**Hand-over after the customer visit: hexapod motion simulator platform**

The customer tests satellite antennas that will ride on ships and vehicles. They need an electric six-legged motion platform to shake and tilt them indoors. Oil is not allowed in the hall. We expect to sell 60 a year.

**Motion, each axis alone from mid-height**
- Heave ±170 mm at 300 mm/s
- Sway and surge ±210 mm at 400 mm/s
- Roll ±18°, pitch ±17°, yaw ±21°
- 0.5 g with full payload

**Payload**
- 1000 kg, centred up to 500 mm above the deck. Heavy items come on their own steel adaptor.
- Small gear is rearranged weekly, so the deck must take screws anywhere. A technician kneels on it while rigging.
- First item: an antenna 302 mm across, with six M6 holes on a 280 mm circle. Its 256 mm bowl hangs 38 mm below the flange, and its cables leave underneath.

**Site**
- Dry hall, eight-hour test days, electrics to IP20.
- Three-phase 240 V, 30 A; mean draw 4 kW.
- Parked, it must stand within 2.1 × 2.1 m, with the deck no higher than 950 mm.
- It moves between halls by truck, with forks 150 × 50 mm, 1200 mm long, at 490 mm centres, and sometimes by crane. Complete with deck, it must stay under 1050 kg.
- The concrete may be drilled, but payloads up to 150 kg must run without anchors.

**Safety**
- If the mains fail, it must hold its load and then return to its parked position.
- An emergency stop must be within reach outside the fence.

**Who builds it**
An ordinary machine builder with cutting, forming, machining, welding, painting and assembly in house. Regular suppliers cover castings, forgings, profiles, mouldings, gears, heat treatment, plating, woodwork and electronics.

## Design

**What the legs must do**

The moving load is about 1158 kg: payload, upper frame and fittings. Centred and parked, each leg carries 1158 × 9.81 / (6 × 0.669) = 2.8 kN. A high payload in a tilted pose loads the legs unevenly. I estimate 6.1 kN at rest and 13.2 kN at 0.6 g in the worst pose, still to be tested. I size each leg for 6.5 kN lasting and 13.5 kN peak.

**1. Low deck: fold the motor back**

- Lower joints lie 785 mm out from the middle and upper joints 585 mm, so a leg spans 561 mm horizontally.
- A parked leg is 755 mm long. The frame top is then 805 mm above the floor and the deck 830 mm.
- An in-line motor would save the 72 mm belt case but add 205 mm, making the leg 888 mm. The deck would stand at about 1013 mm, over the limit. The motor therefore lies beside the barrel, 124 mm from axis to axis, and drives the screw by a belt.

**2. Stroke**

- The working stroke is 305 mm, with 15 mm of stopping room at each end. Working lengths are 770 to 1075 mm.
- Joint heights are then √(770² − 561²) = 527 mm to √(1075² − 561²) = 917 mm, or 390 mm of heave.

**3. Speed and force from one ratio**

- Sway at 400 mm/s asks about 290 mm/s of the worst leg near the end of travel. I choose 330 mm/s.
- A 25 × 10 ball screw behind 30:50 pulleys moves the rod 6 mm per motor turn, so 330 mm/s is 3300 rpm.
- Lasting force: 7.3 N m × 2π × 0.85 / 0.006 m = 6.5 kN. Direct 1:1 drive would give 3.9 kN, too little for the worst pose.
- Peak force needs 15.2 of the motor's 21 N m; the rest accelerates the rotating parts.
- A 12 N m spring-applied brake holds 12 × 2π / 0.006 = 12.6 kN, twice the static estimate.

**4. Let the leg turn without unscrewing itself**

- The rod must not spin with the screw, so two acetal keys guide its piston in the barrel.
- A universal joint at each end then leaves one rotation missing. A free rod would supply it, but 35° of twist would shift the leg 10 × 35 / 360 = 1 mm unmeasured.
- I put a swivel under the lower joint instead: a stud in two taper roller bearings.

**5. Load path at 13.5 kN**

| Piece | Check |
|---|---|
| Joint cups | 6.75 kN each across the pin, 25 kN static rating; end thrust on their circlips to be tested |
| Rod, C45, at its 45.8/41 mm neck | 13,500 / 327 mm² = 41 MPa |
| Stud, 42CrMo4, 25 mm | 13,500 × 58 / 1534 = 510 MPa if the leg pushed square across it, which no pose asks |
| Belt, 25 mm wide | 15.2 N m / 23.9 mm = 640 N, and at most 880 N at the full 21 N m, as the belt also speeds up the screw |

The stud has a 4 mm root fillet. Its fatigue life, and the lives of the belt, the thrust bearings and the swivel's taper bearings, are to be tested.

**6. Ends of travel**

Two magnetic switches per leg open 1 mm outside the working stroke. Polyurethane rings lie behind the stopping room. The lower one takes an estimated 230 J at 35 % squeeze.

**7. One block to move**

- Three corner plates, three flat members and a floor plate, all 12 mm S235, form the base. It bolts to a 20 mm skid plate.
- Pockets 238 × 63 mm inside take the forks. Tines 1200 mm long reach 110 mm into the rear pair of tubes.
- Three M16 eyes share 925 kg, about 310 kg each, or 317 kg with the pedestal, against 700 kg rated for a straight pull. The slings must hang upright from a spreader.
- A separate cabinet would leave six motor cable runs to unplug at every move. The drives therefore sit in a steel chassis between the legs, under the platform. Only the pedestal with the main switch stands apart; it is wired in, so it is unscrewed from the floor and travels along.

**8. Two ways to mount a payload**

- The upper frame is an 8 mm plate with bent skirts, three tubes and three solid joint pads. Six M16 threads in the pads take a heavy adaptor once the deck is off.
- For small gear, a steel deck would need new threads for each layout. A 25 mm plywood deck takes wood screws anywhere.
- The antenna stands on six 90 mm posts, leaving 52 mm under its bowl for cables.

**9. Stopping and coming home**

- A stop first brakes the legs under power and sets the brakes. After 0.3 s torque and mains are cut.
- The brakes sit on the motor shafts, so a torn belt lets its leg drop, and the need to hold the load is missed. Before release, each leg must get a brake that acts on the ball screw itself and sets as soon as the belt tears. To hold as much as the motor's brake it needs 12 × 50 / 30 = 20 N m. Its place is still to be worked out, as the belt case leaves less than 2 mm below the screw that holds the pulley on the ball screw's end, and a longer case lengthens the leg and raises the deck. So are the way it senses the tear and how far the leg drops before it sets. The model still lacks this brake.
- Two 12 V batteries feed the drives for parking when the mains fail.
- Main switch and stop button stand on a pedestal outside the fence.

**Making 60 machines, 360 legs**

- Plates and chassis: laser-cut, bent where needed. Changes need no tooling.
- Barrels and motor housings: extruded. The barrels alone use 0.413 m × 360 = 149 m a year, and the profile brings the switch grooves with it.
- Yokes: turned or milled from bar, with eyes bored in line. At 360 of each kind I see no call for forging dies.
- Pistons, rods, bearing parts: turned. Rods are ground and chromed to 50 f7.
- Belt housings and motor shields: milled from plate.
- Bought: screws, bearings, crosses, belts, motor parts, brakes, resolvers, drives, safety parts.

**Cables**

Each leg has a power cable, a feedback cable and two switch leads in one 19 mm bundle. Cushioned clamps hold it on the belt housing and the floor plate, with a free loop between. M23 and M17 plugs cannot be swapped.

**Assembly**

1. Weld and paint skid, base and upper frame; bolt base to skid.
2. Fit chassis, capacitors and braking resistor while the middle is open.
3. Build motors, then spindles, barrels and heads. Fit the belt and tension it by sliding the motor.
4. Press the joint cups in on the bench. Close each belt case with the cover that carries the lower joint, and screw the upper joint into the rod.
5. Tighten the swivel housings in their brackets, then slide each leg in by its stud.
6. Lower the frame and drive the upper joints' screws from above, through slots in the top plate.
7. Route cables, test the stop circuit, home the legs, fit the deck.

For service, the chassis end panels come off under the parked platform. The ball nut is greased through a plug in the barrel, with the leg parked.

**Check against the brief**

| Target | Verdict |
|---|---|
| Heave, sway, surge | Met: ±194, ±237, −243/+281 mm |
| Roll, pitch, yaw | Met: ±20°, −18.9/+19.7°, ±23.5° |
| Speeds | Met: at least 387 mm/s heave, 450 mm/s sway and surge |
| 1000 kg at 0.5 g | To be tested; the estimate at 0.6 g, with the load centred 610 mm above the deck where 500 mm is asked, leaves only 0.3 kN |
| Floor space, deck height | Met: 1.80 × 1.82 m, 830 mm |
| Mass | Not shown yet: I estimate 925 kg, or about 950 kg with the pedestal, against 1050 kg, and the six screw brakes come on top; to be added up with them and weighed |
| Forks, crane | The 150 × 50 mm forks fit the pockets, and at the 1050 kg limit each eye carries 350 of its 700 kg. The buyer must still confirm a truck rated for 1050 kg centred about 970 mm from the fork heels, and a spreader for the crane |
| Screws anywhere, kneeling | Met: 1 kN over the frame's opening gives about 6 MPa in a 300 mm strip, less the cable hole; birch plywood, which the order must name, breaks above 30 MPa |
| First antenna | Met: six M6 posts on its 280 mm circle, 90 − 38 = 52 mm under the bowl |
| 240 V, 30 A, 4 kW mean | To be tested |
| Eight-hour days | To be tested, for heat and wear |
| IP20 | Vent slots are 6 mm wide, where IP20 allows under 12.5 mm; cable openings to be probed |
| 150 kg unanchored | To be tested; I estimate that 200 kg lifts the skid at 1.1 g |
| Hold, then park | Missed: the brakes hold only as long as the belts are whole; battery return to be tested |
| Stop outside fence | Met: the button is 735 mm high, within the 600 to 1700 mm that ISO 13850 recommends |
| No oil | Met; grease only |

**Trade-offs I accept, and one point I don't**

- Above 200 kg the three M30 anchors are compulsory.
- If a limit input fails while a leg drives at peak force, its cushion is squeezed beyond its rating and must be renewed: the lower one meets at least 75 J + 13.5 kN × 14 mm = 264 J, not 230 J. This stays open. Before release the leg needs a stronger cushion, or a drive that also cuts torque by the resolver's count.
- The plywood deck is for light gear, so a heavy payload means taking it off.

design.py (build123d, millimetres) builds the pieces and their assembly, and ends with product, the parts list, where each made piece names the folder of its shop programs. Its other words: bodies: what moves as one, the first standing still; joins: how the copies of a body hold; joints: a tree, each at 0 in the pose drawn; stops: copies that meet at the end of a range; loops: pins that close a linkage; couples: gears, screws, belts and cables; cables: drawn only; order: each copy with the way it comes from, and how far; show: about six seconds of the product at work; carries: the load of its use; yearly: how many are made in a year; spec: the ratings, loads, sizes and flows of such a product; drives: what moves each axis; tools: tool points with their payload; unit: two parts of one bought reducer or screw; tolerances: datums, sizes and fits that matter, by piece. Part 1 of 5:

FILE: design.py
"""Six-axis electric motion base, parked, on a fork-lift skid, with an antenna test deck."""
import math
from collections import namedtuple

from build123d import *


# Fits and threads
PRESS, SLIP, LEAD_IN = 0.02, 0.05, 0.5  # interference, clearance off the shaft, chamfer at each seat
PITCH = {3: 0.5, 4: 0.7, 5: 0.8, 6: 1, 8: 1.25, 10: 1.5, 12: 1.75, 16: 2}
CLEAR = {3: 3.4, 4: 4.5, 5: 5.5, 6: 6.6, 8: 9, 10: 11, 12: 14, 16: 18}
FINE, RELIEF_W, RELIEF_DEPTH = 1.5, 4, 1.1  # pitch of the large threads, and their run-out grooves

# Skid
FORK_W, FORK_H, FORK_WALL, FORK_R, FORK_L = 250, 75, 6, 8, 505
SKID_T, SKID_W, SKID_FRONT, SKID_WAIST = 20, 740, -970, -380
SKID_FOOT = [(-228, -625), (-208, -895), (-120, SKID_FRONT), (120, SKID_FRONT), (208, -895)]
SKID_WINDOW = (370, 570)  # from the middle to its sides and to its corners
FORK_Y = (SKID_FRONT, 120)  # where the tubes begin
SKID_PIPE = (60, 10)  # diameter and wall of the feet under the two rear anchor holes
SKID_THREAD = 10
SKID_Z = FORK_H + SKID_T

# Base: three corner plates, three flat members and the floor plate that carries the electrics
THIRDS = (0, 120, 240)
BASE_T, BASE_SIDE, MEMBER_W, MEMBER_L = 12, 487, 120, 934
CORNER_TOE = [(115, -962), (195, -895)]
CORNER_BOLTS = [(0, -940), (165, -785), (-165, -785)]
ANCHOR_D, ANCHOR_AT, JACK_HOLES = 33, (0, -888), [(170, -868), (-170, -868)]
FLOOR_T, FLOOR = 12, (465, 660)
FLOOR_PINS, PIN_CLEAR = [(60, -642), (-60, -642)], 6.2  # dowels that place each corner plate under the floor plate for welding
# Each lifting eye takes 310 kg. The slings hang upright from a three-armed spreader, and so pass the deck and the legs.
EYE_BOLT_AT, EYE_M, EYE_BOLT_L, EYE_COLLAR, EYE_RING = (-100, -640), 16, 27, (35, 12), (35, 63, 62)  # DIN 580 M16; ring: bore, outside, top
EYE_TIP_HOLE = 22  # in the skid; the thread runs through floor plate and corner plate
BASE_Z = SKID_Z + BASE_T
FLOOR_Z = BASE_Z + FLOOR_T

# Joint centres: out from the middle, and to each side of a corner's centre line
LOWER_OUT, LOWER_SIDE, UPPER_OUT, UPPER_SIDE, UPPER_Z = 785, 98, 585, 80, 720
LEG_L, STROKE, MOTOR_RAISED = 755, 305, 15
OVERTRAVEL = 15  # stopping distance between each end of the working stroke and its cushion
TRAVEL = STROKE + 2 * OVERTRAVEL
SWIVEL_RISE, PAD_RISE = 32, 50  # slopes of the fixed yokes' axes
SWIVEL_RANGE, LOWER_SWING, LOWER_TILT, UPPER_SWING, UPPER_TILT = [-35, 35], [-30, 30], [-30, 33], [-35, 38], [-47, 53]  # each alone; the strokes never ask for two ends at once

# Lower joint bracket, about the swivel's axis
BRACKET_T, BRACKET_R, BRACKET_FACE, BRACKET_SIDE, BRACKET_TOP = 10, 20, -61, 68, 62
BRACKET_WING, BRACKET_NOTCH, BRACKET_HOLE = 90, (-30, 44), 55.2
BRACKET_TAB, TAB_BEHIND, TAB_PLAY = (60, 10), 110, 0.4  # a tab under the wing places the bracket in its corner plate

# Universal joints: the centre is the origin, the pin runs along x, the yoke's base lies toward -z
EAR_R, EAR_GAP, YOKE_W, YOKE_THROAT, YOKE_BACK, YOKE_ROOT = 20, 48, 80, 40, 52, 3
EAR_MOUTH, MOUTH_Z = 56, 7  # above this height the gap widens, so that the cross can be swung into the eyes
EAR_BEVEL, EYE_LEAD_IN, FLANGE_THROAT = 4.5, 1, 43  # bevel and throat let the other yoke swing
YOKE_D, YOKE_CORNER, YOKE_BOLTS, YOKE_PILOT = 86, 8, (60, 60), (30, 3)
TRUNNION, CROSS_ARM, CROSS_HUB = (17, 31), (21, 16), 23  # cross 27 x 70: diameters and their reach from the centre
CUP_D, CUP_END, CUP_SEAL, CUP_NIPPLE = 27, 35, (24, 2.5), (6.5, 8)  # its sealed needle cups
CUP_GROOVE, CUP_CLIP_T = (28.4, 1.3), 1.2  # DIN 472 27 x 1.2; the second of a pair is picked by its thickness to leave 0.1 of end play or less
EYE_D = CUP_D - 2 * PRESS  # bored, so that every cup of a lot is tight

# Swivel: two taper roller bearings 32005, back to back between two lip seals
TAPER_BORE, TAPER_OD, TAPER_T, TAPER_CUP, TAPER_RIBS = 25, 47, 15, 11.5, (31, 37)
SWIVEL_FACE, SWIVEL_FRONT, SWIVEL_REAR, SWIVEL_END = -53, -58, -100, -104  # the housing's ends, and between them the bearings' outer faces
SWIVEL_D, SWIVEL_FLANGE, SWIVEL_WEB, SWIVEL_SEAL, SEAL_GRIP = 55, 74, 41, (40, TAPER_OD, 4), 0.6  # the lips are drawn free
STUD_FILLET, STUD_M, STUD_NUT_Z, STUD_END = 4, 16, -105, -127
GREASE_HOLE, GREASE_Z, NIPPLE_M, NIPPLE_THREAD = 3, (SWIVEL_FRONT + SWIVEL_REAR) / 2, 6, 8  # from the stud's end to between the bearings
RING_NUT, RING_SLOT, RING_PITCH = (75, 13), (7, 3), 2  # KM11 with a locking insert; 230 N m give 21 kN
RING_WASHER = (56, 72, 3)  # DIN 988; the housing stands 30 beyond it, as a KM11 socket allows
SWIVEL_PIN = (0, 35)  # a dowel in the bracket stands in a notch of the flange, and holds the housing against the nut's torque

# Leg: z runs along it from the lower joint centre, x toward the motor
CENTRES, CASE_L, CASE_W, CASE_R, COVER_T, CASE_H = 124, 236, 114, 4, 12, 60
CASE_Z = YOKE_BACK + COVER_T
CASE_TOP = CASE_Z + CASE_H
CAVITY_W, CAVITY_R, CAVITY_END_D, CAVITY_H = 92, 22, 68, 40
SCREW_WAY_D, MOTOR_WAY_D, RECESS, TENSION = 40, 56, 3.5, 4
COVER_SCREWS = [(x, y) for x in (-47, 66, 171) for y in (-48, 48)]
DOWELS, DOWEL_D, DOWEL_HOLE, DOWEL_L, DOWEL_DEPTH = [(-25, -51.5), (145, 46)], 6, 6.03, 16, 9
COVER_THREAD, MOTOR_THREAD, CLIP_THREAD = 15, 14.5, 10  # depths
CLIP_SCREW, CLIP_D, CLIP_REACH, CLIP_W, CLIP_T = (50, 114), 18, 20, 12, 1.5  # its cushion squeezes the leg's bundle
TIE_SQUARE, TIE_SINK = 60, (14, 12.5)  # the four screws at each end of the barrel
BELT_PITCH, BELT_W, BELT_TEETH, MOTOR_TEETH, SCREW_TEETH = 5, 25, 90, 30, 50  # HTD 5M
BELT_BACK, BELT_LAND, BELT_TOOTH = 1.2, 0.57, [(0.6, 1.9), (1.2, 1.3), (1.5, 0)]
PULLEY_L, PULLEY_FLANGE, PULLEY_SEAT, PULLEY_GROOVE = 30, 1.5, 102, (3.2, 2.2)
SHAFT_END = PULLEY_SEAT - PULLEY_L + 1
PULLEY_MID = PULLEY_SEAT - PULLEY_L / 2
MOTOR_KEY, SCREW_KEY, BRAKE_KEY = (6, 20, 3.5), (5, 20, 3), (5, 14, 3)  # DIN 6885: width, length, depth in the shaft
BARREL_W, BARREL_R, BARREL_BORE, BARREL_Z, BARREL_TOP = 80, 4, 66, 172, 585
GROOVE_W, GROOVES = 4, [(-21, 4.5), (-7, 1.5), (7, 1.5), (21, 4.5)]  # place and depth on each face
KEYWAY_W, KEYWAY_TO, BARREL_PILOT = 8.2, 36.5, (72, 4.5)
BREATHER, BREATHER_Z = (22, 9, 12), 194  # diameter, height, filter
BLOCK_PILOT, BLOCK_RECESS, BLOCK_SPIGOT, BLOCK_WEB = (60, 9), 9.5, 4, 36
BLOCK_Z, BLOCK_TOP = CASE_TOP - BLOCK_PILOT[1], BARREL_Z + BLOCK_SPIGOT
THRUST, THRUST_Z = (20, 47, 15), 125  # a pair of 60 degree angular contact bearings, put in from the belt's side
THRUST_TOP = THRUST_Z + 2 * THRUST[2]
RETAINER_M, RETAINER_BORE, RETAINER_PINS = 52, 36, (43, 4, 5)
LOCK_NUT, LOCK_NUT_Z, SPACER_D = (30, 10), BLOCK_Z - 1, 28  # flats and height; a spacer brings it out of the block, where a ring spanner goes over it
SCREW_D, SCREW_LEAD, SCREW_L, SCREW_DRIVE_D, SCREW_TIP = 25, 10, 490, 16, (20, 12)
NUT_D, NUT_L, NUT_FLANGE, NUT_FLATS, NUT_PCD = 40, 85, (62, 12), 48, 51  # DIN 69051
NUT_ANGLES = (0, 45, 135, 180, 225, 315)
# A loaded leg that overruns at 330 mm/s brings 75 J, and its weight and drive go on pushing: it stops in 9 with the motor off and in 13 at rated force.
CUSHION, HEAD_CUSHION = (36, 58, 40), (51, 65, 35)  # at 35 % they take 230 J in 14 and 155 J in 12, with room to bulge
CUSHION_Z, CUSHION_SEAT, CUSHION_PLAY = THRUST_TOP + 6, 2, 0.5  # each stands in a shallow seat
STRIKER_Z = CUSHION_Z + CUSHION[2]
STRIKER_D, STRIKER_BORE, STRIKER_T, STRIKER_SINK = 64.5, 30, 10, (10.5, 6.5)
MAGNET, MAGNET_HOLE, MAGNETS = (8, 8), (8.1, 8.5), [(-9, 25), (-9, -25)]  # under the switches' grooves
MAGNET_Z = STRIKER_Z + MAGNET_HOLE[1] - MAGNET[1] / 2
SWITCH_L, SWITCH_WINDOW = 50, 40  # a limit switch is open while the magnet is anywhere along its row of cells
NUT_Z = STRIKER_Z + STRIKER_T
PISTON_Z = NUT_Z + NUT_FLANGE[1]
NUT_NIPPLE_ANGLE, NUT_NIPPLE_L = 157.5, 6  # the flange's lubrication hole
GREASE_PORT, GREASE_PLUG = (14, NUT_Z + NUT_FLANGE[1] / 2), (8, 1, 8)  # before that nipple when parked; thread, pitch, length
PISTON_D, PISTON_L, PISTON_FLOOR = 64.5, 48, 19
PISTON_TOP = PISTON_Z + PISTON_L
BAND_ROOT, BAND_T, BAND_W, BAND_Z = 62.7, 1.5, 15, PISTON_Z + 3
SLIDER, SLIDER_FLOOR, SLIDER_Z = (8, 44, 7.5), 28.5, PISTON_Z + PISTON_L / 2
ROD_D, ROD_BORE, ROD_FOOT_M, ROD_TOP_M, ROD_TOP_L, ROD_NUT_ROOM = 50, 40, 48, 42, 18, (41, 56)
ROD_GROUND, ROD_FLATS = 49.93, (46, 7)  # 50 f7 with its chrome; spanner flats
JAM_NUT, JAM_ROOM = (58, 8), 12  # DIN 70852; locks the rod yoke at the turn that its joint needs
ROD_Z, ROD_SHOULDER, ROD_TOP = PISTON_Z + PISTON_FLOOR, PISTON_TOP + 1, LEG_L - YOKE_BACK - JAM_ROOM  # the rod is tightened on the piston's floor
ROD_NECK_L, ROD_LOCK, ROD_LOCK_Z = 10, (6, 8), PISTON_TOP - 5.5  # a set screw bears in the neck behind its thread
SPIGOT_END, TIP_ROOM = ROD_TOP - ROD_TOP_L - LEG_L, (30, 4)  # the screw's tip enters the rod yoke when the cushion gives
GUIDE_D, GUIDE_L, TIP_GROOVE, TIP_CLIP_T = 39.6, 8, (19, 1.3), 1.2  # DIN 471 20 x 1.2
HEAD_W, HEAD_R, HEAD_TOP, HEAD_BORE = 90, 6, 670, 52
HEAD_Z, HEAD_SEAT, HEAD_POCKET, BULGE_D = BARREL_TOP - BLOCK_SPIGOT, PISTON_TOP + TRAVEL + HEAD_CUSHION[2], 68, 72  # the cushion lies deep in the head
KEY_ROOM, KEY_ROOMS = (12, 40), [(0, 32.5), (0, -32.5)]  # where the keys run on into the head
BUSH, WIPER = (ROD_D, 55, 20), (ROD_D - 1.2, 60, 7)  # the wiper's lip is drawn free
BUSH_Z = HEAD_TOP - WIPER[2] - BUSH[2]

# Motor: z runs from its flange face, the sockets lie toward +y
MOTOR_W, MOTOR_DIAGONAL, MOTOR_R, MOTOR_L, MOTOR_EDGE = 104, 98, 6, 205, 2
FLANGE_T, FLANGE_R, MOTOR_SPIGOT, MOTOR_PCD = 16, 8, (95, 3), 115  # IEC 60072 flange FF115
STATOR_D, STATOR_BORE, STACK_L, WINDING_L, AIR_GAP = 85, 52, 80, 101, 0.5
STATOR_CASE_L, REAR_T, BRAKE_CASE_L, MOTOR_PILOT = 114, 14, 51, 3
REAR_Z = FLANGE_T + STATOR_CASE_L
BRAKE_Z = REAR_Z + REAR_T
CAP_Z = BRAKE_Z + BRAKE_CASE_L
STATOR_MID = FLANGE_T + STATOR_CASE_L / 2
MOTOR_TIES, MOTOR_TIE_SINK, FLUTE = (90, 29), (9.5, 7), (3, 1.5, 22)  # flutes: width, depth, spacing
FRONT_BEARING, REAR_BEARING, WAVE_H, WAVE_FREE = (25, 52, 15), (15, 35, 11), 1.7, 2  # 6205 and 6202
FRONT_SEAT, REAR_SEAT = FLANGE_T + MOTOR_PILOT, REAR_Z - MOTOR_PILOT
SHAFT_D, SHAFT_COLLAR, ROTOR_BORE, SHAFT_NECK = 19, 31, 28, 20
BRAKE, BRAKE_PCD, BRAKE_HUB_L, BRAKE_THREAD = (14, 72, 36), 62, 16, 12
RESOLVER, RESOLVER_ROTOR_D, RESOLVER_Z, RESOLVER_BOSS = (10, 37, 16), 20, 184, 46  # size 15
LEAD_HOLE, LEAD_HOLE_Y = 10, 41  # the winding's leads pass outside the brake
LEAD_NOTCH, LEAD_NOTCH_Y = (20, 8, 6), (RESOLVER[1] + RESOLVER_BOSS) / 4  # lets the resolver's lead out of its boss: length, width, depth
SOCKET_BLOCK, SOCKET_Z, SOCKET_THREAD, SOCKET_DEPTH = (64, 32, 35), 158, 10, 22
Connector = namedtuple("Connector", "x mount coupling d")  # place on the block, the socket's two threads, the plug's diameter
POWER, SIGNAL = Connector(-17, 20, 23, 26), Connector(19, 16, 17, 21)  # M23 and M17: neither plug fits the other's socket
SOCKET_POCKET, SOCKET_WAY, SOCKET_SCREWS = (26, 12, 22), (12, 178), [(0, 164), (0, 188.5)]  # the housing's flat closes the leads' pocket
SOCKET_Y = MOTOR_W / 2 + SOCKET_BLOCK[1] / 2
SOCKET_L, PLUG_L, PLUG_GRIP = 20, 65, 10
PLUG_END = SOCKET_Z - SOCKET_L + PLUG_GRIP - PLUG_L

# Upper frame and deck: a long side faces -y
FRAME_Z = SKID_Z + 710
TOP_T, TOP_R, TOP_WINDOW = 8, 10, (265, 440)
SKIRTS = [*[(turn, 560, 520, 450, 65) for turn in THIRDS], (60, 838, 140, 112, 90)]  # turn, distance out, half length above and below, depth
SKIRT_R, SKIRT_SCREW = 25, (-415, -45)
PAD_L, PAD_W, PAD_H, PAD_TURN = 90, 170, 64, -30  # wider than the yokes, which thus clear the tubes' ends and their welds
PAD_PINS, PAD_SLOT = [(0, 58), (0, -58)], 3  # dowels into the top plate; each pilot's seat is drawn out downhill, so that the frame drops on
PAD_GRIP, PAD_SINK_D = 13, 14  # the upper yokes' screws go in from above, down counterbores in the pads
DRIVER_SLOT, DRIVER_SLOTS = (52, 15), (YOKE_BOLTS[0], 80)  # their way through the top plate, under the deck
PAYLOAD_BOLTS, PAYLOAD_M, PAYLOAD_THREAD = [(0, 22), (0, -22)], 16, 26  # in each pad, for a heavy payload in the test deck's stead
TUBE_W, TUBE_H, TUBE_WALL, TUBE_OUT = 60, 40, 4, 315
DECK_T, DECK, DECK_R, DECK_EDGE = 25, (568, 850), 12, 2
DECK_SCREWS = [(125, 757), (-125, 757), (0, 668), (137, -500), (-137, -500)]
HAND_HOLE_D, HAND_HOLE = 85, (60, 517)
CABLE_HOLE_D = 50  # under the antenna
SINK_M8, SINK_M6 = 17.92, 13.44  # ISO 10642
DECK_Z = FRAME_Z + DECK_T

# Test gear on the deck
FIXTURE_W, FIXTURE_T, FIXTURE_TURN, FIXTURE_SCREWS, WOOD_PILOT, WOOD_SINK = 420, 12, 30, 370, 3.5, 10
POST_D, POST_L, POST_PCD, POSTS, POST_THREAD = 14, 90, 280, 6, 14
RADOME_D, RADOME_TOP_D, RADOME_H, RADOME_R, RADOME_WALL, RADOME_RIM = 302, 290, 148, 18, 3, (310, 8)
ANTENNA_T, ANTENNA_BOWL = 6, (256, 170, 38)
IMU, IMU_AT, IMU_SCREWS, IMU_LID = (200, 230, 45), (210, -410), (176, 206), 10
UPRIGHT, UPRIGHT_SLOPE, UPRIGHT_X, UPRIGHT_Y = (15, 45, 105), 14, (-25, 72), -35
UPRIGHT_SCREWS, UPRIGHT_THREAD = [(0, -3), (0, 14)], 12
RUNG_D, RUNG_HOLE, RUNG_Z, RUNG_Y = 8, 8.1, (22, 46), -14
GYRO, GYRO_AT = (36, 30, 22), [(30, -90), (-66, -40), (20, 50)]
JUNCTION, JUNCTION_AT, JUNCTION_LID = (60, 110, 52), (308, 25), 8
JUNCTION_PLUG, IMU_PLUG = (16, 22, 25), (22, 25, 22)  # diameter, length and height of the round connectors on both boxes
PUCK, PUCK_AT = (40, 30, 12), (175, 740)  # a small receiving antenna at the rear corner: diameter, height, rounding
STAND_D, STAND_T, STAND_AT, STAND_SCREWS = 190, 20, (55, 505), [(0, -65), (-50, 55), (35, 72)]
GUSSET_T, GUSSET_L, GUSSET_H, GUSSET_WEB, GUSSET_FOOT = 5, 150, 210, 80, 45
GUSSET_HOLE, GUSSET_SLOT, GUSSET_AT = (50, -58, 68), (130, 26), (126, 480)
GUSSET_SCREWS = [(-120, 30), (-35, 30)]

# Drive chassis: z runs from the floor plate
BOX_W, BOX_L, BOX_H, BOX_Y, SHEET_T, SHEET_R, LIP = 420, 620, 310, 20, 2, 2, 25
BOX_BOLTS, LID_SCREWS, END_SCREWS, END_SCREW_Z = (370, 570), (-270, 0, 270), (-150, 150), 15
PANEL, CLINCH_HOLE = (400, 600, 6), 6.4
LID_Z, LUG = BOX_H + SHEET_T, (14, 12)  # an earth lug's reach and height
PANEL_EARTHS, LID_EARTH, FLOOR_EARTHS, FRAME_EARTH = [(-165, 172), (-140, 172), (-115, 172)], (-140, 30), [(255, -215), (235, -280)], (75, -425)
PANEL_Z = SHEET_T + PANEL[2]
FOOT_L, FOOT_T, TERMINAL = 14, 3, (16, 22, 12)  # mounting ears and plugs of the bought units
DRIVE, DRIVE_X, DRIVE_Y = (160, 60, 180), -95, [-245 + 75 * n for n in range(6)]
DRIVE_PLUGS = {name: 19 * (k - 3.5) for k, name in enumerate(("motor", "resolver", "limits", "torque off", "stop", "interlock", "fieldbus", "bus"))}
UNIT_PLUGS = (-60, -30, 0, 30, 60)
COMPUTER, COMPUTER_AT = (150, 70, 170), (105, -230)
RECTIFIER, RECTIFIER_AT = (150, 80, 150), (100, 130)
BUS_FUSES, BUS_FUSES_AT, BUS_FUSE_PLUGS = (156, 56, 50), (105, -42), [22 * k for k in range(-3, 4)]  # six ways out and one in
CAN_FUSES_AT = (96, 25)  # a block of the same size, for capacitors, discharge and lamp
BOARD, BOARD_AT, BOARD_HOLES, BOARD_HOLE_D, STANDOFF_L, HEADER_H = (180, 90, 1.6), (105, -125), (170, 80), 3.2, 10, 10
BOARD_PLUGS = {"safety": (-55, 32), "supply": (-20, 32), "computer": (25, 32), "fan": (55, 32), **{f"axis {k + 1}": (27 * (k - 2.5), -24) for k in range(6)}}
RAIL, RAIL_AT, RAIL_SCREWS = (380, 35, 7.5), (0, 232), (-182, 182)  # EN 60715 top-hat rail
RAIL_UNITS = {"control": (36, 80, 70), "breaker": (54, 80, 70), "contactor": (45, 80, 85), "discharge": (22.5, 80, 70), "relay": (22.5, 95, 110),
              "supply": (60, 95, 120), "charger": (45, 95, 120)}
RAIL_X = {"control": -150, "breaker": -104, "contactor": -53, "second contactor": -7, "discharge": 28, "relay": 52, "supply": 95, "charger": 149}
GROMMET, GROMMET_Z = (30, 40, 48, 43, 2.2), 262  # bore, hole, flange, the bead that is pushed through, their thickness
FAN, FAN_HOLES, FAN_HOLE_D, FAN_AT, GRILLE = (120, 38), 105, 4.3, (60, 215), (6, 8.5)  # on the rear panel, behind the drives; grille: slot width and spacing
VENT, VENT_PITCH, VENT_Z, DRIVE_VENTS, COMPUTER_VENTS = (6, 100), 12, 90, 3, 5  # air comes in through the side walls, at each drive's fins and at the computer
FITTINGS_Y = (200, 255)  # two columns on the left wall
(LAMP_AT, GLAND_AT), (MAINS_AT, BATTERY_GLAND_AT), (STOP_PORT_AT, PORT_AT) = [[(y, z) for y in FITTINGS_Y] for z in (150, 205, 262)]
PORT_D, GLAND_BORE, BUS_GLAND_M, BUS_LEAD_D = 16, 7, 20, 11
CAN_GLANDS, EARTH_GLAND = [(CAN_FUSES_AT[1], z) for z in (105, 145, 185, 225)], (-180, 100)
RESISTOR_GLAND, THERMAL_GLAND = (RECTIFIER_AT[1], 215), (RAIL_AT[1] - 18, 165)
UMBILICAL_D, UMBILICAL_M, UMBILICAL_AT = 16, 25, (-230, 262)
FITTING_IN, FITTING_OUT, SHOULDER = 14, 22, 20
FILTER, FILTER_R, FILTER_AT, LID_GROMMET = (200, 80, 75), 25, (-35, -240), (-60, 0)
BATTERY, BATTERY_AT, BATTERY_TAB, BATTERY_TABS = (151, 98, 95), (100, -65), (12, 7, 6), [(-63, -30), (-63, 30)]
STRAP_W, STRAP_FOOT, STRAP_TAB = 95, 25, (20, 22)
STRAP_PLAY = 3  # at each end and side, for 1 on each battery case, the bends and the coat
SIDE_PAD, SIDE_PAD_Z, SIDE_PAD_X = (20, 12, 4), 86, (-30, 30)  # foam strips inside its sides and tabs take up that play
FUSE, FUSE_AT, FUSE_PLUGS = (44, 24, 18), (-55, -85), (-12, 12)
BATTERY_PAD, PAD_SQUEEZE = (85, 180, 10), 3  # presses both batteries down
STRAP_H = BATTERY[2] + BATTERY_PAD[2] - PAD_SQUEEZE
CAN, CANS = (116, 113), [(312, -115), (395, -5), (452, 112), (292, 215)]
CAN_CAP, CAN_CLAMP, CAN_FEET = 24, (122, 14, 3), (140, 25, 12)  # clamp: diameter, height, floor; its feet: circle, first angle, width
DUCT_W, DUCT_H, DUCT_WALL, DUCT_SLOT, DUCT_PITCH, DUCT_SCREW_IN = 40, 38, 2, 6, 12.5, 30
DUCT_LONG, DUCT_SHORT, DUCT_OUT, DUCT_SHIFT, DUCT_FRONT = 680, 220, 440, -60, -580
FRAME_CLIP_AT = (15, -395)
BASE_CLIP_AT = [(20, -440, 150), (-190, -450, 150), (330, 370, 160), (545, 60, 260), (-485, 100, 280), (-400, 230, 250)]  # x, y and the cables' heading
CABLE_TIE, TIE_HEAD, BUNDLE_D, BRAID_D, UMBILICAL_X, UMBILICAL_TIE_Z = (4.8, 1.3), (5.6, 8, 7.9), 19, 4.5, 110, 426

# Braking resistor, in the open on the skid behind the chassis: full heave with the rated load gives it 850 W
RESISTOR, RESISTOR_AT, RESISTOR_SCREW_SPAN = (400, 120, 200), (-55, 556), 90
RESISTOR_SLOT, RESISTOR_SLOTS, RESISTOR_BOX = (6, 80, 10), (16, 20), 70  # width, length and depth; spacing and number; the terminal box at its right end
RESISTOR_GLANDS = [(BUS_GLAND_M, 160), (PORT_D, 110)]  # thread and height

# Pedestal with main switch and stop button: screwed to the floor outside the fence, 600 beyond all that the deck sweeps
PEDESTAL_AT, PEDESTAL_FOOT, PEDESTAL_HOLES, PEDESTAL_R = (-690, 1720), (400, 400, 15), (340, 340), 15
PEDESTAL_POST, PEDESTAL_HEAD, PEDESTAL_HEAD_Y = (60, 3, 620), (230, 200, 8), 35  # post: side, wall, length
PEDESTAL_H = PEDESTAL_FOOT[2] + PEDESTAL_POST[2] + PEDESTAL_HEAD[2]
STOP_BOX, STOP_BASE, STOP_WALL, STOP_SCREWS, STOP_AT = (68, 68, 53), 27, 2.5, (54, 40), (-70, 55)
MAIN_SWITCH, MAIN_SWITCH_AT, SWITCH_GLANDS, SWITCH_HANDLE, INLET_D = (150, 100, 100), (55, 0), [(28, 32), (-28, 32)], (64, 12, 14, 34), 32
SKID_LANES, SKID_CLIP_Y, FOOT_CLIP_Y, DROP_Y = (-305, -345, -385), 590, -188, -120  # where its three cables are clamped, and where they hang

LOW = (Align.CENTER, Align.CENTER, Align.MIN)
HIGH = (Align.CENTER, Align.CENTER, Align.MAX)
FLIP = Rot(180, 0, 0)
MIDDLE = [(0, 0)]


# Patterns and places

def turned(point, angle):
    return Vector(*point).rotate(Axis.Z, angle)


def thrice(points):
    return [tuple(turned(p, a))[:2] for a in THIRDS for p in points]


def corners(length, width):
    return [(i * length / 2, j * width / 2) for i, j in ((1, 1), (-1, 1), (-1, -1), (1, -1))]


def circle_of(diameter, angles):
    return [tuple(turned((diameter / 2, 0), a))[:2] for a in angles]


def shifted(points, by):
    return [(x + by[0], y + by[1]) for x, y in points]


def clipped_triangle(side, corner, turn=0):
    """A triangle with flats at its corners, by the distances of both from the middle; a corner points to -y."""
    half = (side - corner / 2) / math.cos(math.radians(30))
    return thrice([tuple(turned((x, -corner), turn)) for x in (-half, half)])


def ears(size, at=(0, 0)):
    return shifted([(k * (size[0] + FOOT_L) / 2, 0) for k in (-1, 1)], at)


def rising(slope):
    return turned((math.cos(math.radians(slope)), 0, math.sin(math.radians(slope))), 60)


UPPER = turned((-UPPER_SIDE, -UPPER_OUT, UPPER_Z), 60)
LOWER = Vector(LOWER_SIDE, -LOWER_OUT, UPPER_Z - math.sqrt(LEG_L**2 - (UPPER.X - LOWER_SIDE) ** 2 - (UPPER.Y + LOWER_OUT) ** 2))
Leg = namedtuple("Leg", "turn hand axis shaft motor bracket stud foot lower_cross rod top upper_cross")


def leg_places(turn, hand):
    """The frames of one leg and its joints; hand is 1 for the right leg of a corner, -1 for the left."""
    def own(v):
        return turned((hand * v.X, v.Y, v.Z), turn)

    def frame(origin, x, z):
        return Plane(origin, x_dir=x, z_dir=z).location

    along = (UPPER - LOWER).normalized()
    across = own(along.cross(Vector(0, 0, 1)).normalized().rotate(Axis((0, 0, 0), along), -MOTOR_RAISED))
    low, high, along = own(LOWER), own(UPPER), own(along)
    swivel, pad, level = own(rising(SWIVEL_RISE)), own(rising(PAD_RISE)), own(turned((1, 0), -30))
    stud_pin, rod_pin = swivel.cross(across), along.cross(level)
    axis = frame(low, across, along)
    shaft = axis * Pos(CENTRES, 0, CASE_TOP)
    return Leg(turn, hand, axis, shaft, shaft * Rot(0, 0, 90 - 90 * hand), frame(low, level * -hand, swivel),
               frame(low, stud_pin, swivel), frame(low, across, -along), frame(low, across, across.cross(stud_pin)),
               frame(high, rod_pin, along), frame(high, level, -pad), frame(high, rod_pin, rod_pin.cross(level)))


LEGS = [leg_places(turn, hand) for turn in THIRDS for hand in (1, -1)]
TIES = corners(TIE_SQUARE, TIE_SQUARE)
EYES = [Rot(0, a, 0) * Pos(0, 0, CUP_END) for a in (90, -90)]
NUT_BOLTS = circle_of(NUT_PCD, NUT_ANGLES)
MOTOR_BOLTS = circle_of(MOTOR_PCD, (45, 135, 225, 315))
BRAKE_BOLTS = circle_of(BRAKE_PCD, (30, 150, 270))
POST_PLACES = circle_of(POST_PCD, range(0, 360, 360 // POSTS))
WOOD_SCREWS = [tuple(turned(p, FIXTURE_TURN))[:2] for p in corners(FIXTURE_SCREWS, FIXTURE_SCREWS)]
JUNCTION_SCREWS = [(0, k * (JUNCTION[1] / 2 - 10)) for k in (-1, 1)]
STAND_THREADS = shifted(GUSSET_SCREWS, (GUSSET_AT[0] - STAND_AT[0], GUSSET_AT[1] - STAND_AT[1]))
LID_PLACES = [(k * (BOX_W / 2 - LIP + 10), y) for k in (-1, 1) for y in LID_SCREWS]
STRAP_SCREWS = corners(STRAP_W - 30, 2 * BATTERY[1] + 2 * STRAP_FOOT - 12)
FAN_PLACES, RESISTOR_SCREWS = shifted(corners(FAN_HOLES, FAN_HOLES), FAN_AT), corners(RESISTOR[0] + FOOT_L, RESISTOR_SCREW_SPAN)
STOP_PLACE, SWITCH_PLACE = Pos(*STOP_AT) * Rot(0, 0, 90), Pos(*MAIN_SWITCH_AT) * Rot(0, 0, -90)  # on the pedestal's head, with their glands toward the machine
STOP_PLACES, SWITCH_PLACES = [[tuple((place * Pos(*p)).position)[:2] for p in points] for place, points in ((STOP_PLACE, corners(*STOP_SCREWS)), (SWITCH_PLACE, ears(MAIN_SWITCH)))]
FOOT_LANES = [*[MAIN_SWITCH_AT[0] + aside for aside, _ in SWITCH_GLANDS], STOP_AT[0]]
SKID_CLIPS, FOOT_CLIPS = [[(x - CLIP_REACH, y) for x in lanes] for lanes, y in ((SKID_LANES, SKID_CLIP_Y), (FOOT_LANES, FOOT_CLIP_Y))]
CHASSIS = Pos(0, BOX_Y, FLOOR_Z)
LEFT_WALL, RIGHT_WALL = Plane.YZ.offset(-BOX_W / 2).location, Plane.YZ.offset(BOX_W / 2).location
LONG_DUCT, SHORT_DUCT = Rot(0, 0, 60) * Pos(DUCT_SHIFT, -DUCT_OUT, FLOOR_Z), Pos(0, DUCT_FRONT, FLOOR_Z)
DUCT_SCREWS = [place * Pos(k * (length / 2 - DUCT_SCREW_IN), 0, 0) for place, length in ((LONG_DUCT, DUCT_LONG), (SHORT_DUCT, DUCT_SHORT)) for k in (-1, 1)]
CLAMP_HOLES = circle_of(CAN_FEET[0], [CAN_FEET[1] + a for a in THIRDS])
CAN_SCREWS = [p for at in CANS for p in shifted(CLAMP_HOLES, at)]
PADS = [Rot(0, 0, a + PAD_TURN) * Pos(UPPER_OUT, 0, FRAME_Z - TOP_T) for a in THIRDS]
TOP_PINS, PAYLOAD_HOLES = [[tuple((pad * Pos(*p)).position)[:2] for pad in PADS for p in points] for points in (PAD_PINS, PAYLOAD_BOLTS)]
FRONT_SKIRT = Plane.XZ.offset(SKIRTS[0][1])
BASE_CLIPS = [Pos(x, y, FLOOR_Z) * Rot(0, 0, heading + 90) * Pos(-CLIP_REACH, 0, 0) for x, y, heading in BASE_CLIP_AT]
FRAME_CLIP, FRAME_LUG = [Pos(*at, FRAME_Z - TOP_T) * FLIP * Rot(0, 0, -90) for at in (FRAME_CLIP_AT, FRAME_EARTH)]
LEG_CLIPS = [leg.axis * Plane((CLIP_SCREW[0], leg.hand * CASE_W / 2, CLIP_SCREW[1]), x_dir=(0, 0, -1), z_dir=(0, leg.hand, 0)).location for leg in LEGS]


# Turned outlines, as (radius, z) with z rising

def stepped(start, *steps, bore=False, edge=LEAD_IN):
    """Lengths of (diameter, up to z) in a row, with a chamfer on every corner that stands out."""
    way, points = -1 if bore else 1, []
    for n, (d, end) in enumerate(steps):
        drops = [way * (d - steps[k][0]) / 2 if 0 <= k < len(steps) else edge for k in (n - 1, n + 1)]
        before, after = [max(0, drop if drop < 1.1 * edge else edge) for drop in drops]
        points += [(d / 2 - way * before, start), (d / 2, start + before), (d / 2, end - after), (d / 2 - way * after, end)]
        start = end
    return [p for p, q in zip(points, [None] + points) if q is None or math.dist(p, q) > 1e-6]


SWIVEL_OUT = stepped(SWIVEL_END, (SWIVEL_D, BRACKET_FACE), (SWIVEL_FLANGE, SWIVEL_FACE), edge=1)
SWIVEL_IN = stepped(SWIVEL_END, (TAPER_OD - PRESS, SWIVEL_REAR + TAPER_T), (SWIVEL_WEB, SWIVEL_FRONT - TAPER_T), (TAPER_OD - PRESS, SWIVEL_FACE), bore=True)
STUD_THREAD_END = SWIVEL_REAR + 1
STUD_OUT = stepped(STUD_END, (STUD_M, STUD_THREAD_END), (TAPER_BORE, -YOKE_BACK), (YOKE_D, EAR_R + 1), edge=1)
STUD_ROOT = (TAPER_BORE / 2, -YOKE_BACK)
SLEEVE_OUT = stepped(SWIVEL_FRONT, (SWIVEL_SEAL[0], -YOKE_BACK))
SLEEVE_IN = [*stepped(SWIVEL_FRONT, (TAPER_BORE + SLIP, -YOKE_BACK), bore=True)[:2], *stepped(-2 * YOKE_BACK, (TAPER_BORE + SLIP, -YOKE_BACK), bore=True, edge=STUD_FILLET)[2:]]
DUST_OUT = stepped(STUD_NUT_Z, (SWIVEL_SEAL[0], SWIVEL_REAR))
DUST_IN = stepped(STUD_NUT_Z, (STUD_M + 0.1, SWIVEL_REAR), bore=True)
ROD_YOKE_OUT = stepped(SPIGOT_END, (ROD_TOP_M, -YOKE_BACK), (YOKE_D, EAR_R + 1), edge=1)
BLOCK_IN = stepped(BLOCK_Z, (RETAINER_M, THRUST_Z + RELIEF_W), (THRUST[1], THRUST_TOP), (BLOCK_WEB, CUSHION_Z),
                   (CUSHION[1] + CUSHION_PLAY, CUSHION_Z + CUSHION_SEAT), (BARREL_BORE, BLOCK_TOP), bore=True)
BLOCK_OUT = stepped(BLOCK_Z, (BLOCK_PILOT[0] - SLIP, CASE_TOP), (1.44 * BARREL_W, BARREL_Z), (BARREL_PILOT[0] - SLIP, BLOCK_TOP))
BARREL_IN = stepped(BARREL_Z, (BARREL_PILOT[0], BARREL_Z + BARREL_PILOT[1]), (BARREL_BORE, BARREL_TOP - BARREL_PILOT[1]), (BARREL_PILOT[0], BARREL_TOP), bore=True)
HEAD_OUT = stepped(HEAD_Z, (BARREL_PILOT[0] - SLIP, BARREL_TOP), (1.4 * HEAD_W, HEAD_TOP))
HEAD_IN = stepped(HEAD_Z, (HEAD_POCKET, HEAD_SEAT - CUSHION_SEAT), (HEAD_CUSHION[1] + CUSHION_PLAY, HEAD_SEAT), (HEAD_BORE, BUSH_Z),
                  (BUSH[1], BUSH_Z + BUSH[2]), (WIPER[1] - PRESS, HEAD_TOP), bore=True)
RETAINER_OUT = stepped(BLOCK_Z, (RETAINER_M, THRUST_Z), edge=1)
RETAINER_IN = stepped(BLOCK_Z, (RETAINER_BORE, THRUST_Z), bore=True)
SPACER_OUT = stepped(LOCK_NUT_Z, (SPACER_D, THRUST_Z))
SPACER_IN = stepped(LOCK_NUT_Z, (THRUST[0] + SLIP, THRUST_Z), bore=True)
STRIKER_OUT = stepped(STRIKER_Z, (STRIKER_D, NUT_Z))
STRIKER_IN = stepped(STRIKER_Z, (STRIKER_BORE, NUT_Z), bore=True)
PISTON_OUT = stepped(PISTON_Z, (PISTON_D, PISTON_TOP))
PISTON_IN = stepped(PISTON_Z, (NUT_D, ROD_Z), (ROD_FOOT_M, PISTON_TOP), bore=True)
ROD_OUT = stepped(ROD_Z, (ROD_FOOT_M, ROD_SHOULDER), (ROD_GROUND, ROD_TOP))
ROD_IN = stepped(ROD_Z, (ROD_NUT_ROOM[0], ROD_Z + ROD_NUT_ROOM[1]), (ROD_BORE, ROD_TOP - ROD_TOP_L - RELIEF_W), (ROD_TOP_M, ROD_TOP), bore=True)
GUIDE_OUT = stepped(0, (GUIDE_D, GUIDE_L - 0.1), edge=1)
GUIDE_IN = stepped(0, (SCREW_TIP[0], GUIDE_L - 0.1), bore=True)
SHAFT_OUT = stepped(SHAFT_END - CASE_TOP, (SHAFT_D, PULLEY_SEAT - CASE_TOP), (FRONT_BEARING[0] - 0.5, FRONT_SEAT - FRONT_BEARING[2]),
                    (FRONT_BEARING[0] + PRESS / 2, FRONT_SEAT), (SHAFT_COLLAR, STATOR_MID - STACK_L / 2), (ROTOR_BORE - SLIP, STATOR_MID + STACK_L / 2),
                    (SHAFT_NECK, REAR_SEAT), (REAR_BEARING[0] + PRESS / 2, REAR_SEAT + REAR_BEARING[2]), (BRAKE[0], RESOLVER_Z),
                    (RESOLVER[0] - SLIP, RESOLVER_Z + RESOLVER[2]))
POST_OUT = stepped(0, (POST_D, POST_L))
RUNG_L = UPRIGHT_X[1] - UPRIGHT_X[0] + UPRIGHT[0]

# Grooves, as (one diameter, the other, from z, width)
STUD_RELIEF = (STUD_M - 3, STUD_M + 1, STUD_THREAD_END - RELIEF_W, RELIEF_W)
SWIVEL_RELIEF = (SWIVEL_D - 3, SWIVEL_D + 1, BRACKET_FACE - BRACKET_T + 1, RELIEF_W)
ROD_YOKE_RELIEF = (ROD_TOP_M - 2 * RELIEF_DEPTH, ROD_TOP_M + 1, -YOKE_BACK - RELIEF_W, RELIEF_W)
ROD_FOOT_RELIEF = (ROD_FOOT_M - 2 * RELIEF_DEPTH, ROD_FOOT_M + 0.5, ROD_SHOULDER - ROD_NECK_L, ROD_NECK_L)
ROD_TOP_RELIEF = (ROD_TOP_M + 0.5, ROD_TOP_M - 0.5, ROD_TOP - ROD_TOP_L - RELIEF_W, RELIEF_W)
BLOCK_RELIEF = (RETAINER_M + 0.5, RETAINER_M - 1, THRUST_Z, RELIEF_W)
BULGE_ROOM = (BULGE_D, HEAD_POCKET - 1, HEAD_SEAT - HEAD_CUSHION[2], HEAD_CUSHION[2] - CUSHION_SEAT)
PISTON_RELIEF = (ROD_FOOT_M + 0.5, ROD_FOOT_M - 1, ROD_Z, RELIEF_W)
BAND_GROOVE = (BAND_ROOT, PISTON_D + 1, BAND_Z, BAND_W + 0.2)


# Features that many pieces share

def polygon(points, plane=Plane.XY, radius=0):
    with BuildSketch(plane) as sketch:
        area = sum(p[0] * q[1] - p[1] * q[0] for p, q in zip(points, [*points[1:], points[0]]))
        Polygon(*(points if area > 0 else points[::-1]), align=None)
        if radius:
            fillet(sketch.vertices(), radius)
    return sketch.sketch


def half_section(outside, inside=None):
    inside = inside or [(0, outside[0][1]), (0, outside[-1][1])]
    return polygon(outside + inside[::-1], Plane.XZ)


def groove_section(one, other, z, width):
    return polygon([(one / 2, z), (other / 2, z), (other / 2, z + width), (one / 2, z + width)], Plane.XZ)


def face_at(z, way=1):
    """A level face that looks up (1) or down (-1)."""
    return Pos(0, 0, z), Rot(90 - 90 * way, 0, 0)


def holes(points, diameter, depth, face):
    place, way = face
    with Locations(*[place * Pos(*p) * way for p in points]):
        Cylinder(diameter / 2, depth, align=HIGH, mode=Mode.SUBTRACT)


def tap_drill(thread):
    return round(thread - PITCH[thread] + 0.001, 1)


def drill_depth(thread, depth):
    return depth + 2 * PITCH[thread]


def tapped(points, thread, depth, face):
    holes(points, thread, depth, face)
    holes(points, tap_drill(thread), drill_depth(thread, depth), face)


def dowel_holes(points, face):
    holes(points, DOWEL_D - PRESS, DOWEL_DEPTH, face)
    holes(points, DOWEL_D - 0.2, DOWEL_DEPTH + 1, face)


def through(points, diameter):
    with Locations(*points):
        Hole(diameter / 2)


def side_face(plane):
    return plane.location, Location()


def keyseat(key, diameter, z):
    width, length, depth = key
    with BuildSketch(Plane.YZ.offset(diameter / 2 - depth)) as seat:
        with Locations((0, z)):
            SlotOverall(length, width, rotation=90)
    return seat.sketch


def bent_section(path, thickness, radius, plane):
    """The section of a bent sheet. Path is the face that has the metal on its left; radius is inside the bends."""
    path = [Vector(*p) for p in path]
    ways = [(b - a).normalized() for a, b in zip(path, path[1:])]
    lefts = [Vector(-w.Y, w.X) * thickness for w in ways]
    other = [path[0] + lefts[0], *[p + a + b for p, a, b in zip(path[1:], lefts, lefts[1:])], path[-1] + lefts[-1]]
    with BuildSketch(plane) as sketch:
        Polygon(*[(p.X, p.Y) for p in path + other[::-1]], align=None)
        for n in range(1, len(path) - 1):
            left_turn = ways[n - 1].cross(ways[n]).Z > 0
            for corner, outer in ((path[n], left_turn), (other[n], not left_turn)):
                fillet(sketch.vertices().sort_by_distance(corner)[0], radius + thickness * outer)
    return sketch.sketch


def ear_faces():
    """All that lies between the ears' outer faces; the bevel goes round the top of each ear and runs out at its sides."""
    with BuildPart() as room:
        with BuildSketch(Plane.YZ):
            with Locations(Rot(0, 0, 45) * Pos(EAR_R, EAR_R)):
                RectangleRounded(2 * YOKE_D, 2 * YOKE_D, EAR_R, align=Align.MAX)
        extrude(amount=YOKE_W / 2, both=True)
        chamfer(room.faces().filter_by(Axis.X).edges(), EAR_BEVEL)
    return room.part


def cut_fork(throat=YOKE_THROAT):
    """Two ears with their eyes and circlip grooves, out of the blank that stands about the joint's centre."""
    with BuildSketch(Plane.YZ) as beside:
        with Locations((0, -YOKE_THROAT)):
            Rectangle(2 * YOKE_D, YOKE_D, align=LOW[1:])
            Rectangle(2 * EAR_R, YOKE_THROAT, align=LOW[1:], mode=Mode.SUBTRACT)
        Circle(EAR_R, mode=Mode.SUBTRACT)
        fillet(beside.vertices().group_by(Axis.Y)[0].sort_by(Axis.X)[1:3], YOKE_ROOT)
    extrude(beside.sketch, YOKE_D, both=True, mode=Mode.SUBTRACT)
    with BuildSketch(Plane.XZ) as between:
        for gap, floor in ((EAR_GAP, -throat), (EAR_MOUTH, MOUTH_Z)):
            with Locations((0, floor)):
                RectangleRounded(gap, YOKE_D, YOKE_ROOT, align=LOW[1:])
    extrude(between.sketch, YOKE_D, both=True, mode=Mode.SUBTRACT)
    add(ear_faces(), mode=Mode.INTERSECT)
    with Locations(*[Rot(0, a, 0) * Pos(0, 0, YOKE_W / 2) for a in (90, -90)]):
        CounterSinkHole(EYE_D / 2, CUP_D / 2 + EYE_LEAD_IN, YOKE_W / 2, counter_sink_angle=90)
    with Locations(*EYES):
        Cylinder(CUP_GROOVE[0] / 2, CUP_GROOVE[1], align=LOW, mode=Mode.SUBTRACT)


# Skid and base

SKID_THREADS = {5: shifted(RESISTOR_SCREWS, RESISTOR_AT) + SKID_CLIPS}


def make_skid_plate():
    right = [(SKID_W / 2, SKID_FRONT), (SKID_W / 2, SKID_WAIST), *[tuple(turned(p, 120))[:2] for p in SKID_FOOT]]
    left = [(-x, y) for x, y in right[::-1]]
    with BuildPart() as plate:
        extrude(polygon(right + left, radius=5), SKID_T)
        extrude(polygon(clipped_triangle(*SKID_WINDOW), radius=40), SKID_T, mode=Mode.SUBTRACT)
        through(thrice(CORNER_BOLTS), 12)
        through(thrice([ANCHOR_AT]), ANCHOR_D)
        through(thrice([EYE_BOLT_AT]), EYE_TIP_HOLE)
        for thread, points in SKID_THREADS.items():
            tapped(points, thread, SKID_THREAD, face_at(SKID_T))
    return plate.part


def make_fork_tube():
    with BuildPart() as tube:
        with BuildSketch(Plane.ZX):
            RectangleRounded(FORK_H, FORK_W, FORK_R)
            RectangleRounded(FORK_H - 2 * FORK_WALL, FORK_W - 2 * FORK_WALL, FORK_R - FORK_WALL, mode=Mode.SUBTRACT)
        extrude(amount=FORK_L)
    return tube.part


def make_skid_foot():
    diameter, wall = SKID_PIPE
    with BuildPart() as foot:
        Cylinder(diameter / 2, FORK_H, align=LOW)
        Hole(diameter / 2 - wall)
    return foot.part


def make_corner_plate():
    right = CORNER_TOE + [tuple(turned((-MEMBER_L / 2, y), 60))[:2] for y in (-BASE_SIDE, MEMBER_W - BASE_SIDE)]
    with BuildPart() as plate:
        extrude(polygon(right + [(-x, y) for x, y in right[::-1]]), BASE_T)
        through(CORNER_BOLTS, CLEAR[12])
        through([EYE_BOLT_AT], EYE_M)
        through([ANCHOR_AT], ANCHOR_D)
        through(JACK_HOLES, 12)  # for levelling screws
        through(FLOOR_PINS, DOWEL_D - PRESS)
        with BuildSketch():
            with Locations(Pos(LOWER.X, LOWER.Y) * Rot(0, 0, 60) * Pos(-TAB_BEHIND, BRACKET_T / 2 - BRACKET_SIDE)):
                Rectangle(BRACKET_TAB[0] + TAB_PLAY, BRACKET_T + TAB_PLAY)
            mirror(about=Plane.YZ)
        extrude(amount=BASE_T, mode=Mode.SUBTRACT)
    return plate.part


def make_base_member():
    with BuildPart() as member:
        Box(MEMBER_L, MEMBER_W, BASE_T)
    return member.part


FLOOR_THREADS = {8: shifted(corners(*BOX_BOLTS), (0, BOX_Y)),
                 5: [tuple(p.position)[:2] for p in DUCT_SCREWS + BASE_CLIPS] + FLOOR_EARTHS + CAN_SCREWS}


def make_floor_plate():
    with BuildPart() as plate:
        extrude(polygon(clipped_triangle(*FLOOR), radius=10), FLOOR_T)
        through(thrice(FLOOR_PINS), PIN_CLEAR)
        through(thrice([EYE_BOLT_AT]), EYE_M)
        for thread, points in FLOOR_THREADS.items():
            through(points, thread)
    return plate.part

def bracket_outlines():
    """The left bracket's wall as (x, y) and its wing as (z, y); y runs up the leaning wall and z along the swivel."""
    sin, cos, tan = (f(math.radians(SWIVEL_RISE)) for f in (math.sin, math.cos, math.tan))
    back, bend_x = BRACKET_FACE - BRACKET_T, BRACKET_SIDE - BRACKET_T - BRACKET_R
    bend_z, nose = back - BRACKET_R, BRACKET_FACE - BRACKET_WING

    def on_plate(z):
        return (BASE_Z - LOWER.Z) / cos - z * tan

    def at_middle(y):
        return ((y * sin - back * cos) / 2 - LOWER_SIDE) / math.cos(math.radians(30)), y

    def in_plate(behind, depth):
        below = LOWER.Z - BASE_Z + depth
        return -behind * cos - below * sin, behind * sin - below * cos

    drop = (BRACKET_TOP - on_plate(nose)) * cos
    tab = [in_plate(TAB_BEHIND + i * BRACKET_TAB[0] / 2, j * BRACKET_TAB[1]) for i, j in ((-1, 0), (-1, 1), (1, 1), (1, 0))]
    wall = [(bend_x, BRACKET_TOP), (BRACKET_NOTCH[0], BRACKET_TOP), at_middle(BRACKET_NOTCH[1]), at_middle(on_plate(back)),
            (bend_x - BRACKET_T, on_plate(back)), (bend_x, on_plate(bend_z))]
    wing = [(bend_z, on_plate(bend_z)), *tab, (nose - drop * sin, BRACKET_TOP - drop * cos), (nose, BRACKET_TOP), (bend_z, BRACKET_TOP)]
    return wall, wing


def make_left_bracket():
    wall, wing = bracket_outlines()
    (bend_x, bend_foot), bend_z = wall[-1], wing[0][0]
    with BuildPart() as bracket:
        extrude(polygon(wall, Plane.XY.offset(BRACKET_FACE)), -BRACKET_T)
        extrude(polygon(wing, Plane.ZY.offset(-BRACKET_SIDE)), BRACKET_T)
        with BuildSketch(Plane.ZX.offset(bend_foot)):
            with Locations((bend_z, bend_x)):
                Circle(BRACKET_R + BRACKET_T)
                Circle(BRACKET_R, mode=Mode.SUBTRACT)
                Rectangle(BRACKET_SIDE, BRACKET_SIDE, align=Align.MIN, mode=Mode.INTERSECT)
        extrude(amount=BRACKET_TOP - bend_foot)
        holes(MIDDLE, BRACKET_HOLE, BRACKET_T, face_at(BRACKET_FACE))
        holes([SWIVEL_PIN], DOWEL_D - PRESS, BRACKET_T, face_at(BRACKET_FACE))
    return bracket.part


def make_right_bracket():
    left = make_left_bracket()
    with BuildPart() as bracket:
        add(left)
        mirror(about=Plane.YZ, mode=Mode.REPLACE)
    return bracket.part


# Joints

SWIVEL_NOTCH, SWIVEL_NOTCH_AT = (2 * PIN_CLEAR, PIN_CLEAR), (0, SWIVEL_PIN[1] + PIN_CLEAR / 2)


def make_swivel_housing():
    with BuildPart() as housing:
        revolve(half_section(SWIVEL_OUT, SWIVEL_IN))
        revolve(groove_section(*SWIVEL_RELIEF), mode=Mode.SUBTRACT)
        with BuildSketch(Plane.XY.offset(SWIVEL_FACE)):
            with Locations(SWIVEL_NOTCH_AT):
                SlotOverall(*SWIVEL_NOTCH, rotation=90)
        extrude(amount=BRACKET_FACE - SWIVEL_FACE, mode=Mode.SUBTRACT)
    return housing.part


def make_dust_cap():
    with BuildPart() as cap:
        revolve(half_section(DUST_OUT, DUST_IN))
    return cap.part


def make_seal_sleeve():
    """The front seal runs on it, and it bridges the fillet at the stud's root."""
    with BuildPart() as sleeve:
        revolve(half_section(SLEEVE_OUT, SLEEVE_IN))
    return sleeve.part


def make_stud_yoke():
    section = half_section(STUD_OUT)
    section = fillet(section.vertices().sort_by_distance((STUD_ROOT[0], 0, STUD_ROOT[1]))[0], STUD_FILLET)
    with BuildPart() as yoke:
        revolve(section)
        revolve(groove_section(*STUD_RELIEF), mode=Mode.SUBTRACT)
        cut_fork()
        holes(MIDDLE, NIPPLE_M, NIPPLE_THREAD, face_at(STUD_END, -1))
        holes(MIDDLE, tap_drill(NIPPLE_M), GREASE_Z + GREASE_HOLE - STUD_END, face_at(STUD_END, -1))
        holes([(0, GREASE_Z)], GREASE_HOLE, TAPER_BORE / 2, side_face(Plane.YZ.offset(TAPER_BORE / 2)))
    return yoke.part


def make_rod_yoke():
    with BuildPart() as yoke:
        revolve(half_section(ROD_YOKE_OUT))
        revolve(groove_section(*ROD_YOKE_RELIEF), mode=Mode.SUBTRACT)
        holes(MIDDLE, *TIP_ROOM, face_at(SPIGOT_END, -1))
        cut_fork()
    return yoke.part


def make_flange_yoke(hole=CLEAR[8]):
    with BuildPart() as yoke:
        with BuildSketch(Plane.XY.offset(-YOKE_BACK)):
            RectangleRounded(YOKE_W, YOKE_W, YOKE_CORNER)
        extrude(amount=YOKE_BACK + EAR_R + 1)
        revolve(pilot_section(YOKE_PILOT[0], -YOKE_BACK, -YOKE_PILOT[1]))
        cut_fork(FLANGE_THROAT)
        through(corners(*YOKE_BOLTS), hole)
    return yoke.part


def make_upper_flange_yoke():
    """The same yoke, tapped for the screws that come through the joint pad."""
    return make_flange_yoke(hole=8)


# Cylinder

def case_outline(z):
    with BuildSketch(Plane.XY.offset(z)) as outline:
        with Locations((CENTRES / 2, 0)):
            RectangleRounded(CASE_L, CASE_W, CASE_R)
    return outline.sketch


def make_belt_cover():
    with BuildPart() as cover:
        extrude(case_outline(YOKE_BACK), COVER_T)
        holes(MIDDLE, YOKE_PILOT[0], RECESS, face_at(YOKE_BACK, -1))
        through(corners(*YOKE_BOLTS), 8)
        through(COVER_SCREWS, CLEAR[6])
        through(DOWELS, DOWEL_HOLE)
    return cover.part


def belt_cavity():
    half = [(-CAVITY_W / 2, -CAVITY_W / 2), (TIE_SQUARE / 2, -CAVITY_W / 2), (CENTRES + CAVITY_END_D / 2, -CAVITY_END_D / 2)]
    return polygon(half + [(x, -y) for x, y in half[::-1]], Plane.XY.offset(CASE_Z), CAVITY_R)


def make_belt_housing():
    top, rim, roof = face_at(CASE_TOP), face_at(CASE_Z, -1), face_at(CASE_Z + CAVITY_H, -1)
    with BuildPart() as housing:
        extrude(case_outline(CASE_Z), CASE_H)
        extrude(belt_cavity(), CAVITY_H, mode=Mode.SUBTRACT)
        with BuildSketch(Plane.XY.offset(CASE_TOP)):  # the motor's spigot slides here to tension the belt
            with Locations((CENTRES, 0)):
                SlotCenterToCenter(TENSION, MOTOR_SPIGOT[0])
        extrude(amount=-RECESS, mode=Mode.SUBTRACT)
        holes(MIDDLE, BLOCK_PILOT[0], BLOCK_RECESS, top)
        through(MIDDLE, SCREW_WAY_D)
        through([(CENTRES, 0)], MOTOR_WAY_D)
        through(TIES, CLEAR[8])
        holes(TIES, *TIE_SINK, roof)
        tapped(shifted(MOTOR_BOLTS, (CENTRES, 0)), 8, MOTOR_THREAD, top)
        tapped(COVER_SCREWS, 6, COVER_THREAD, rim)
        dowel_holes(DOWELS, rim)
        for way in (1, -1):
            tapped(MIDDLE, 5, CLIP_THREAD, side_face(Plane((CLIP_SCREW[0], way * CASE_W / 2, CLIP_SCREW[1]), z_dir=(0, way, 0))))
    return housing.part


def make_bearing_block():
    with BuildPart() as block:
        revolve(half_section(BLOCK_OUT, BLOCK_IN))
        revolve(groove_section(*BLOCK_RELIEF), mode=Mode.SUBTRACT)
        with BuildSketch():
            RectangleRounded(BARREL_W, BARREL_W, BARREL_R)
        extrude(amount=BLOCK_TOP, mode=Mode.INTERSECT)
        holes(TIES, CLEAR[8], BARREL_Z - CASE_TOP, face_at(BARREL_Z))
    return block.part


def make_retainer_ring():
    circle, diameter, depth = RETAINER_PINS
    with BuildPart() as ring:
        revolve(half_section(RETAINER_OUT, RETAINER_IN))
        holes(circle_of(circle, (0, 180)), diameter, depth, face_at(BLOCK_Z, -1))  # for a pin spanner
    return ring.part


def make_bearing_spacer():
    with BuildPart() as spacer:
        revolve(half_section(SPACER_OUT, SPACER_IN))
    return spacer.part


def barrel_section(stock=0):
    """Stock is what the extrusion leaves across bore and keyways."""
    with BuildSketch(Plane.XY.offset(BARREL_Z)) as section:
        RectangleRounded(BARREL_W, BARREL_W, BARREL_R)
        Circle((BARREL_BORE - stock) / 2, mode=Mode.SUBTRACT)
        Rectangle(KEYWAY_W - stock, 2 * KEYWAY_TO - stock, mode=Mode.SUBTRACT)
        for across, depth in GROOVES:
            with PolarLocations(BARREL_W / 2, 4), Locations((0, across)):
                Rectangle(2 * depth, GROOVE_W, mode=Mode.SUBTRACT)
        with Locations(*TIES):
            Circle(tap_drill(8) / 2, mode=Mode.SUBTRACT)
    return section.sketch


BARREL_THREAD = 18


def make_barrel():
    with BuildPart() as barrel:
        extrude(barrel_section(), BARREL_TOP - BARREL_Z)
        revolve(half_section(BARREL_IN), mode=Mode.SUBTRACT)
        holes(TIES, 8, BARREL_THREAD, face_at(BARREL_Z, -1))
        holes(TIES, 8, BARREL_THREAD, face_at(BARREL_TOP))
        holes([(0, BREATHER_Z)], 6, BARREL_W / 4, side_face(Plane.YZ.offset(BARREL_W / 2)))
        holes([GREASE_PORT], GREASE_PLUG[0], BARREL_W / 4, (Plane.YZ.offset(-BARREL_W / 2).location, FLIP))
    return barrel.part


def make_cylinder_head():
    with BuildPart() as head:
        revolve(half_section(HEAD_OUT, HEAD_IN))
        revolve(groove_section(*BULGE_ROOM), mode=Mode.SUBTRACT)
        with BuildSketch():
            RectangleRounded(HEAD_W, HEAD_W, HEAD_R)
        extrude(amount=HEAD_TOP, mode=Mode.INTERSECT)
        holes(TIES, CLEAR[8], HEAD_TOP - BARREL_TOP, face_at(HEAD_TOP))
        holes(KEY_ROOMS, *KEY_ROOM, face_at(HEAD_Z, -1))
    return head.part
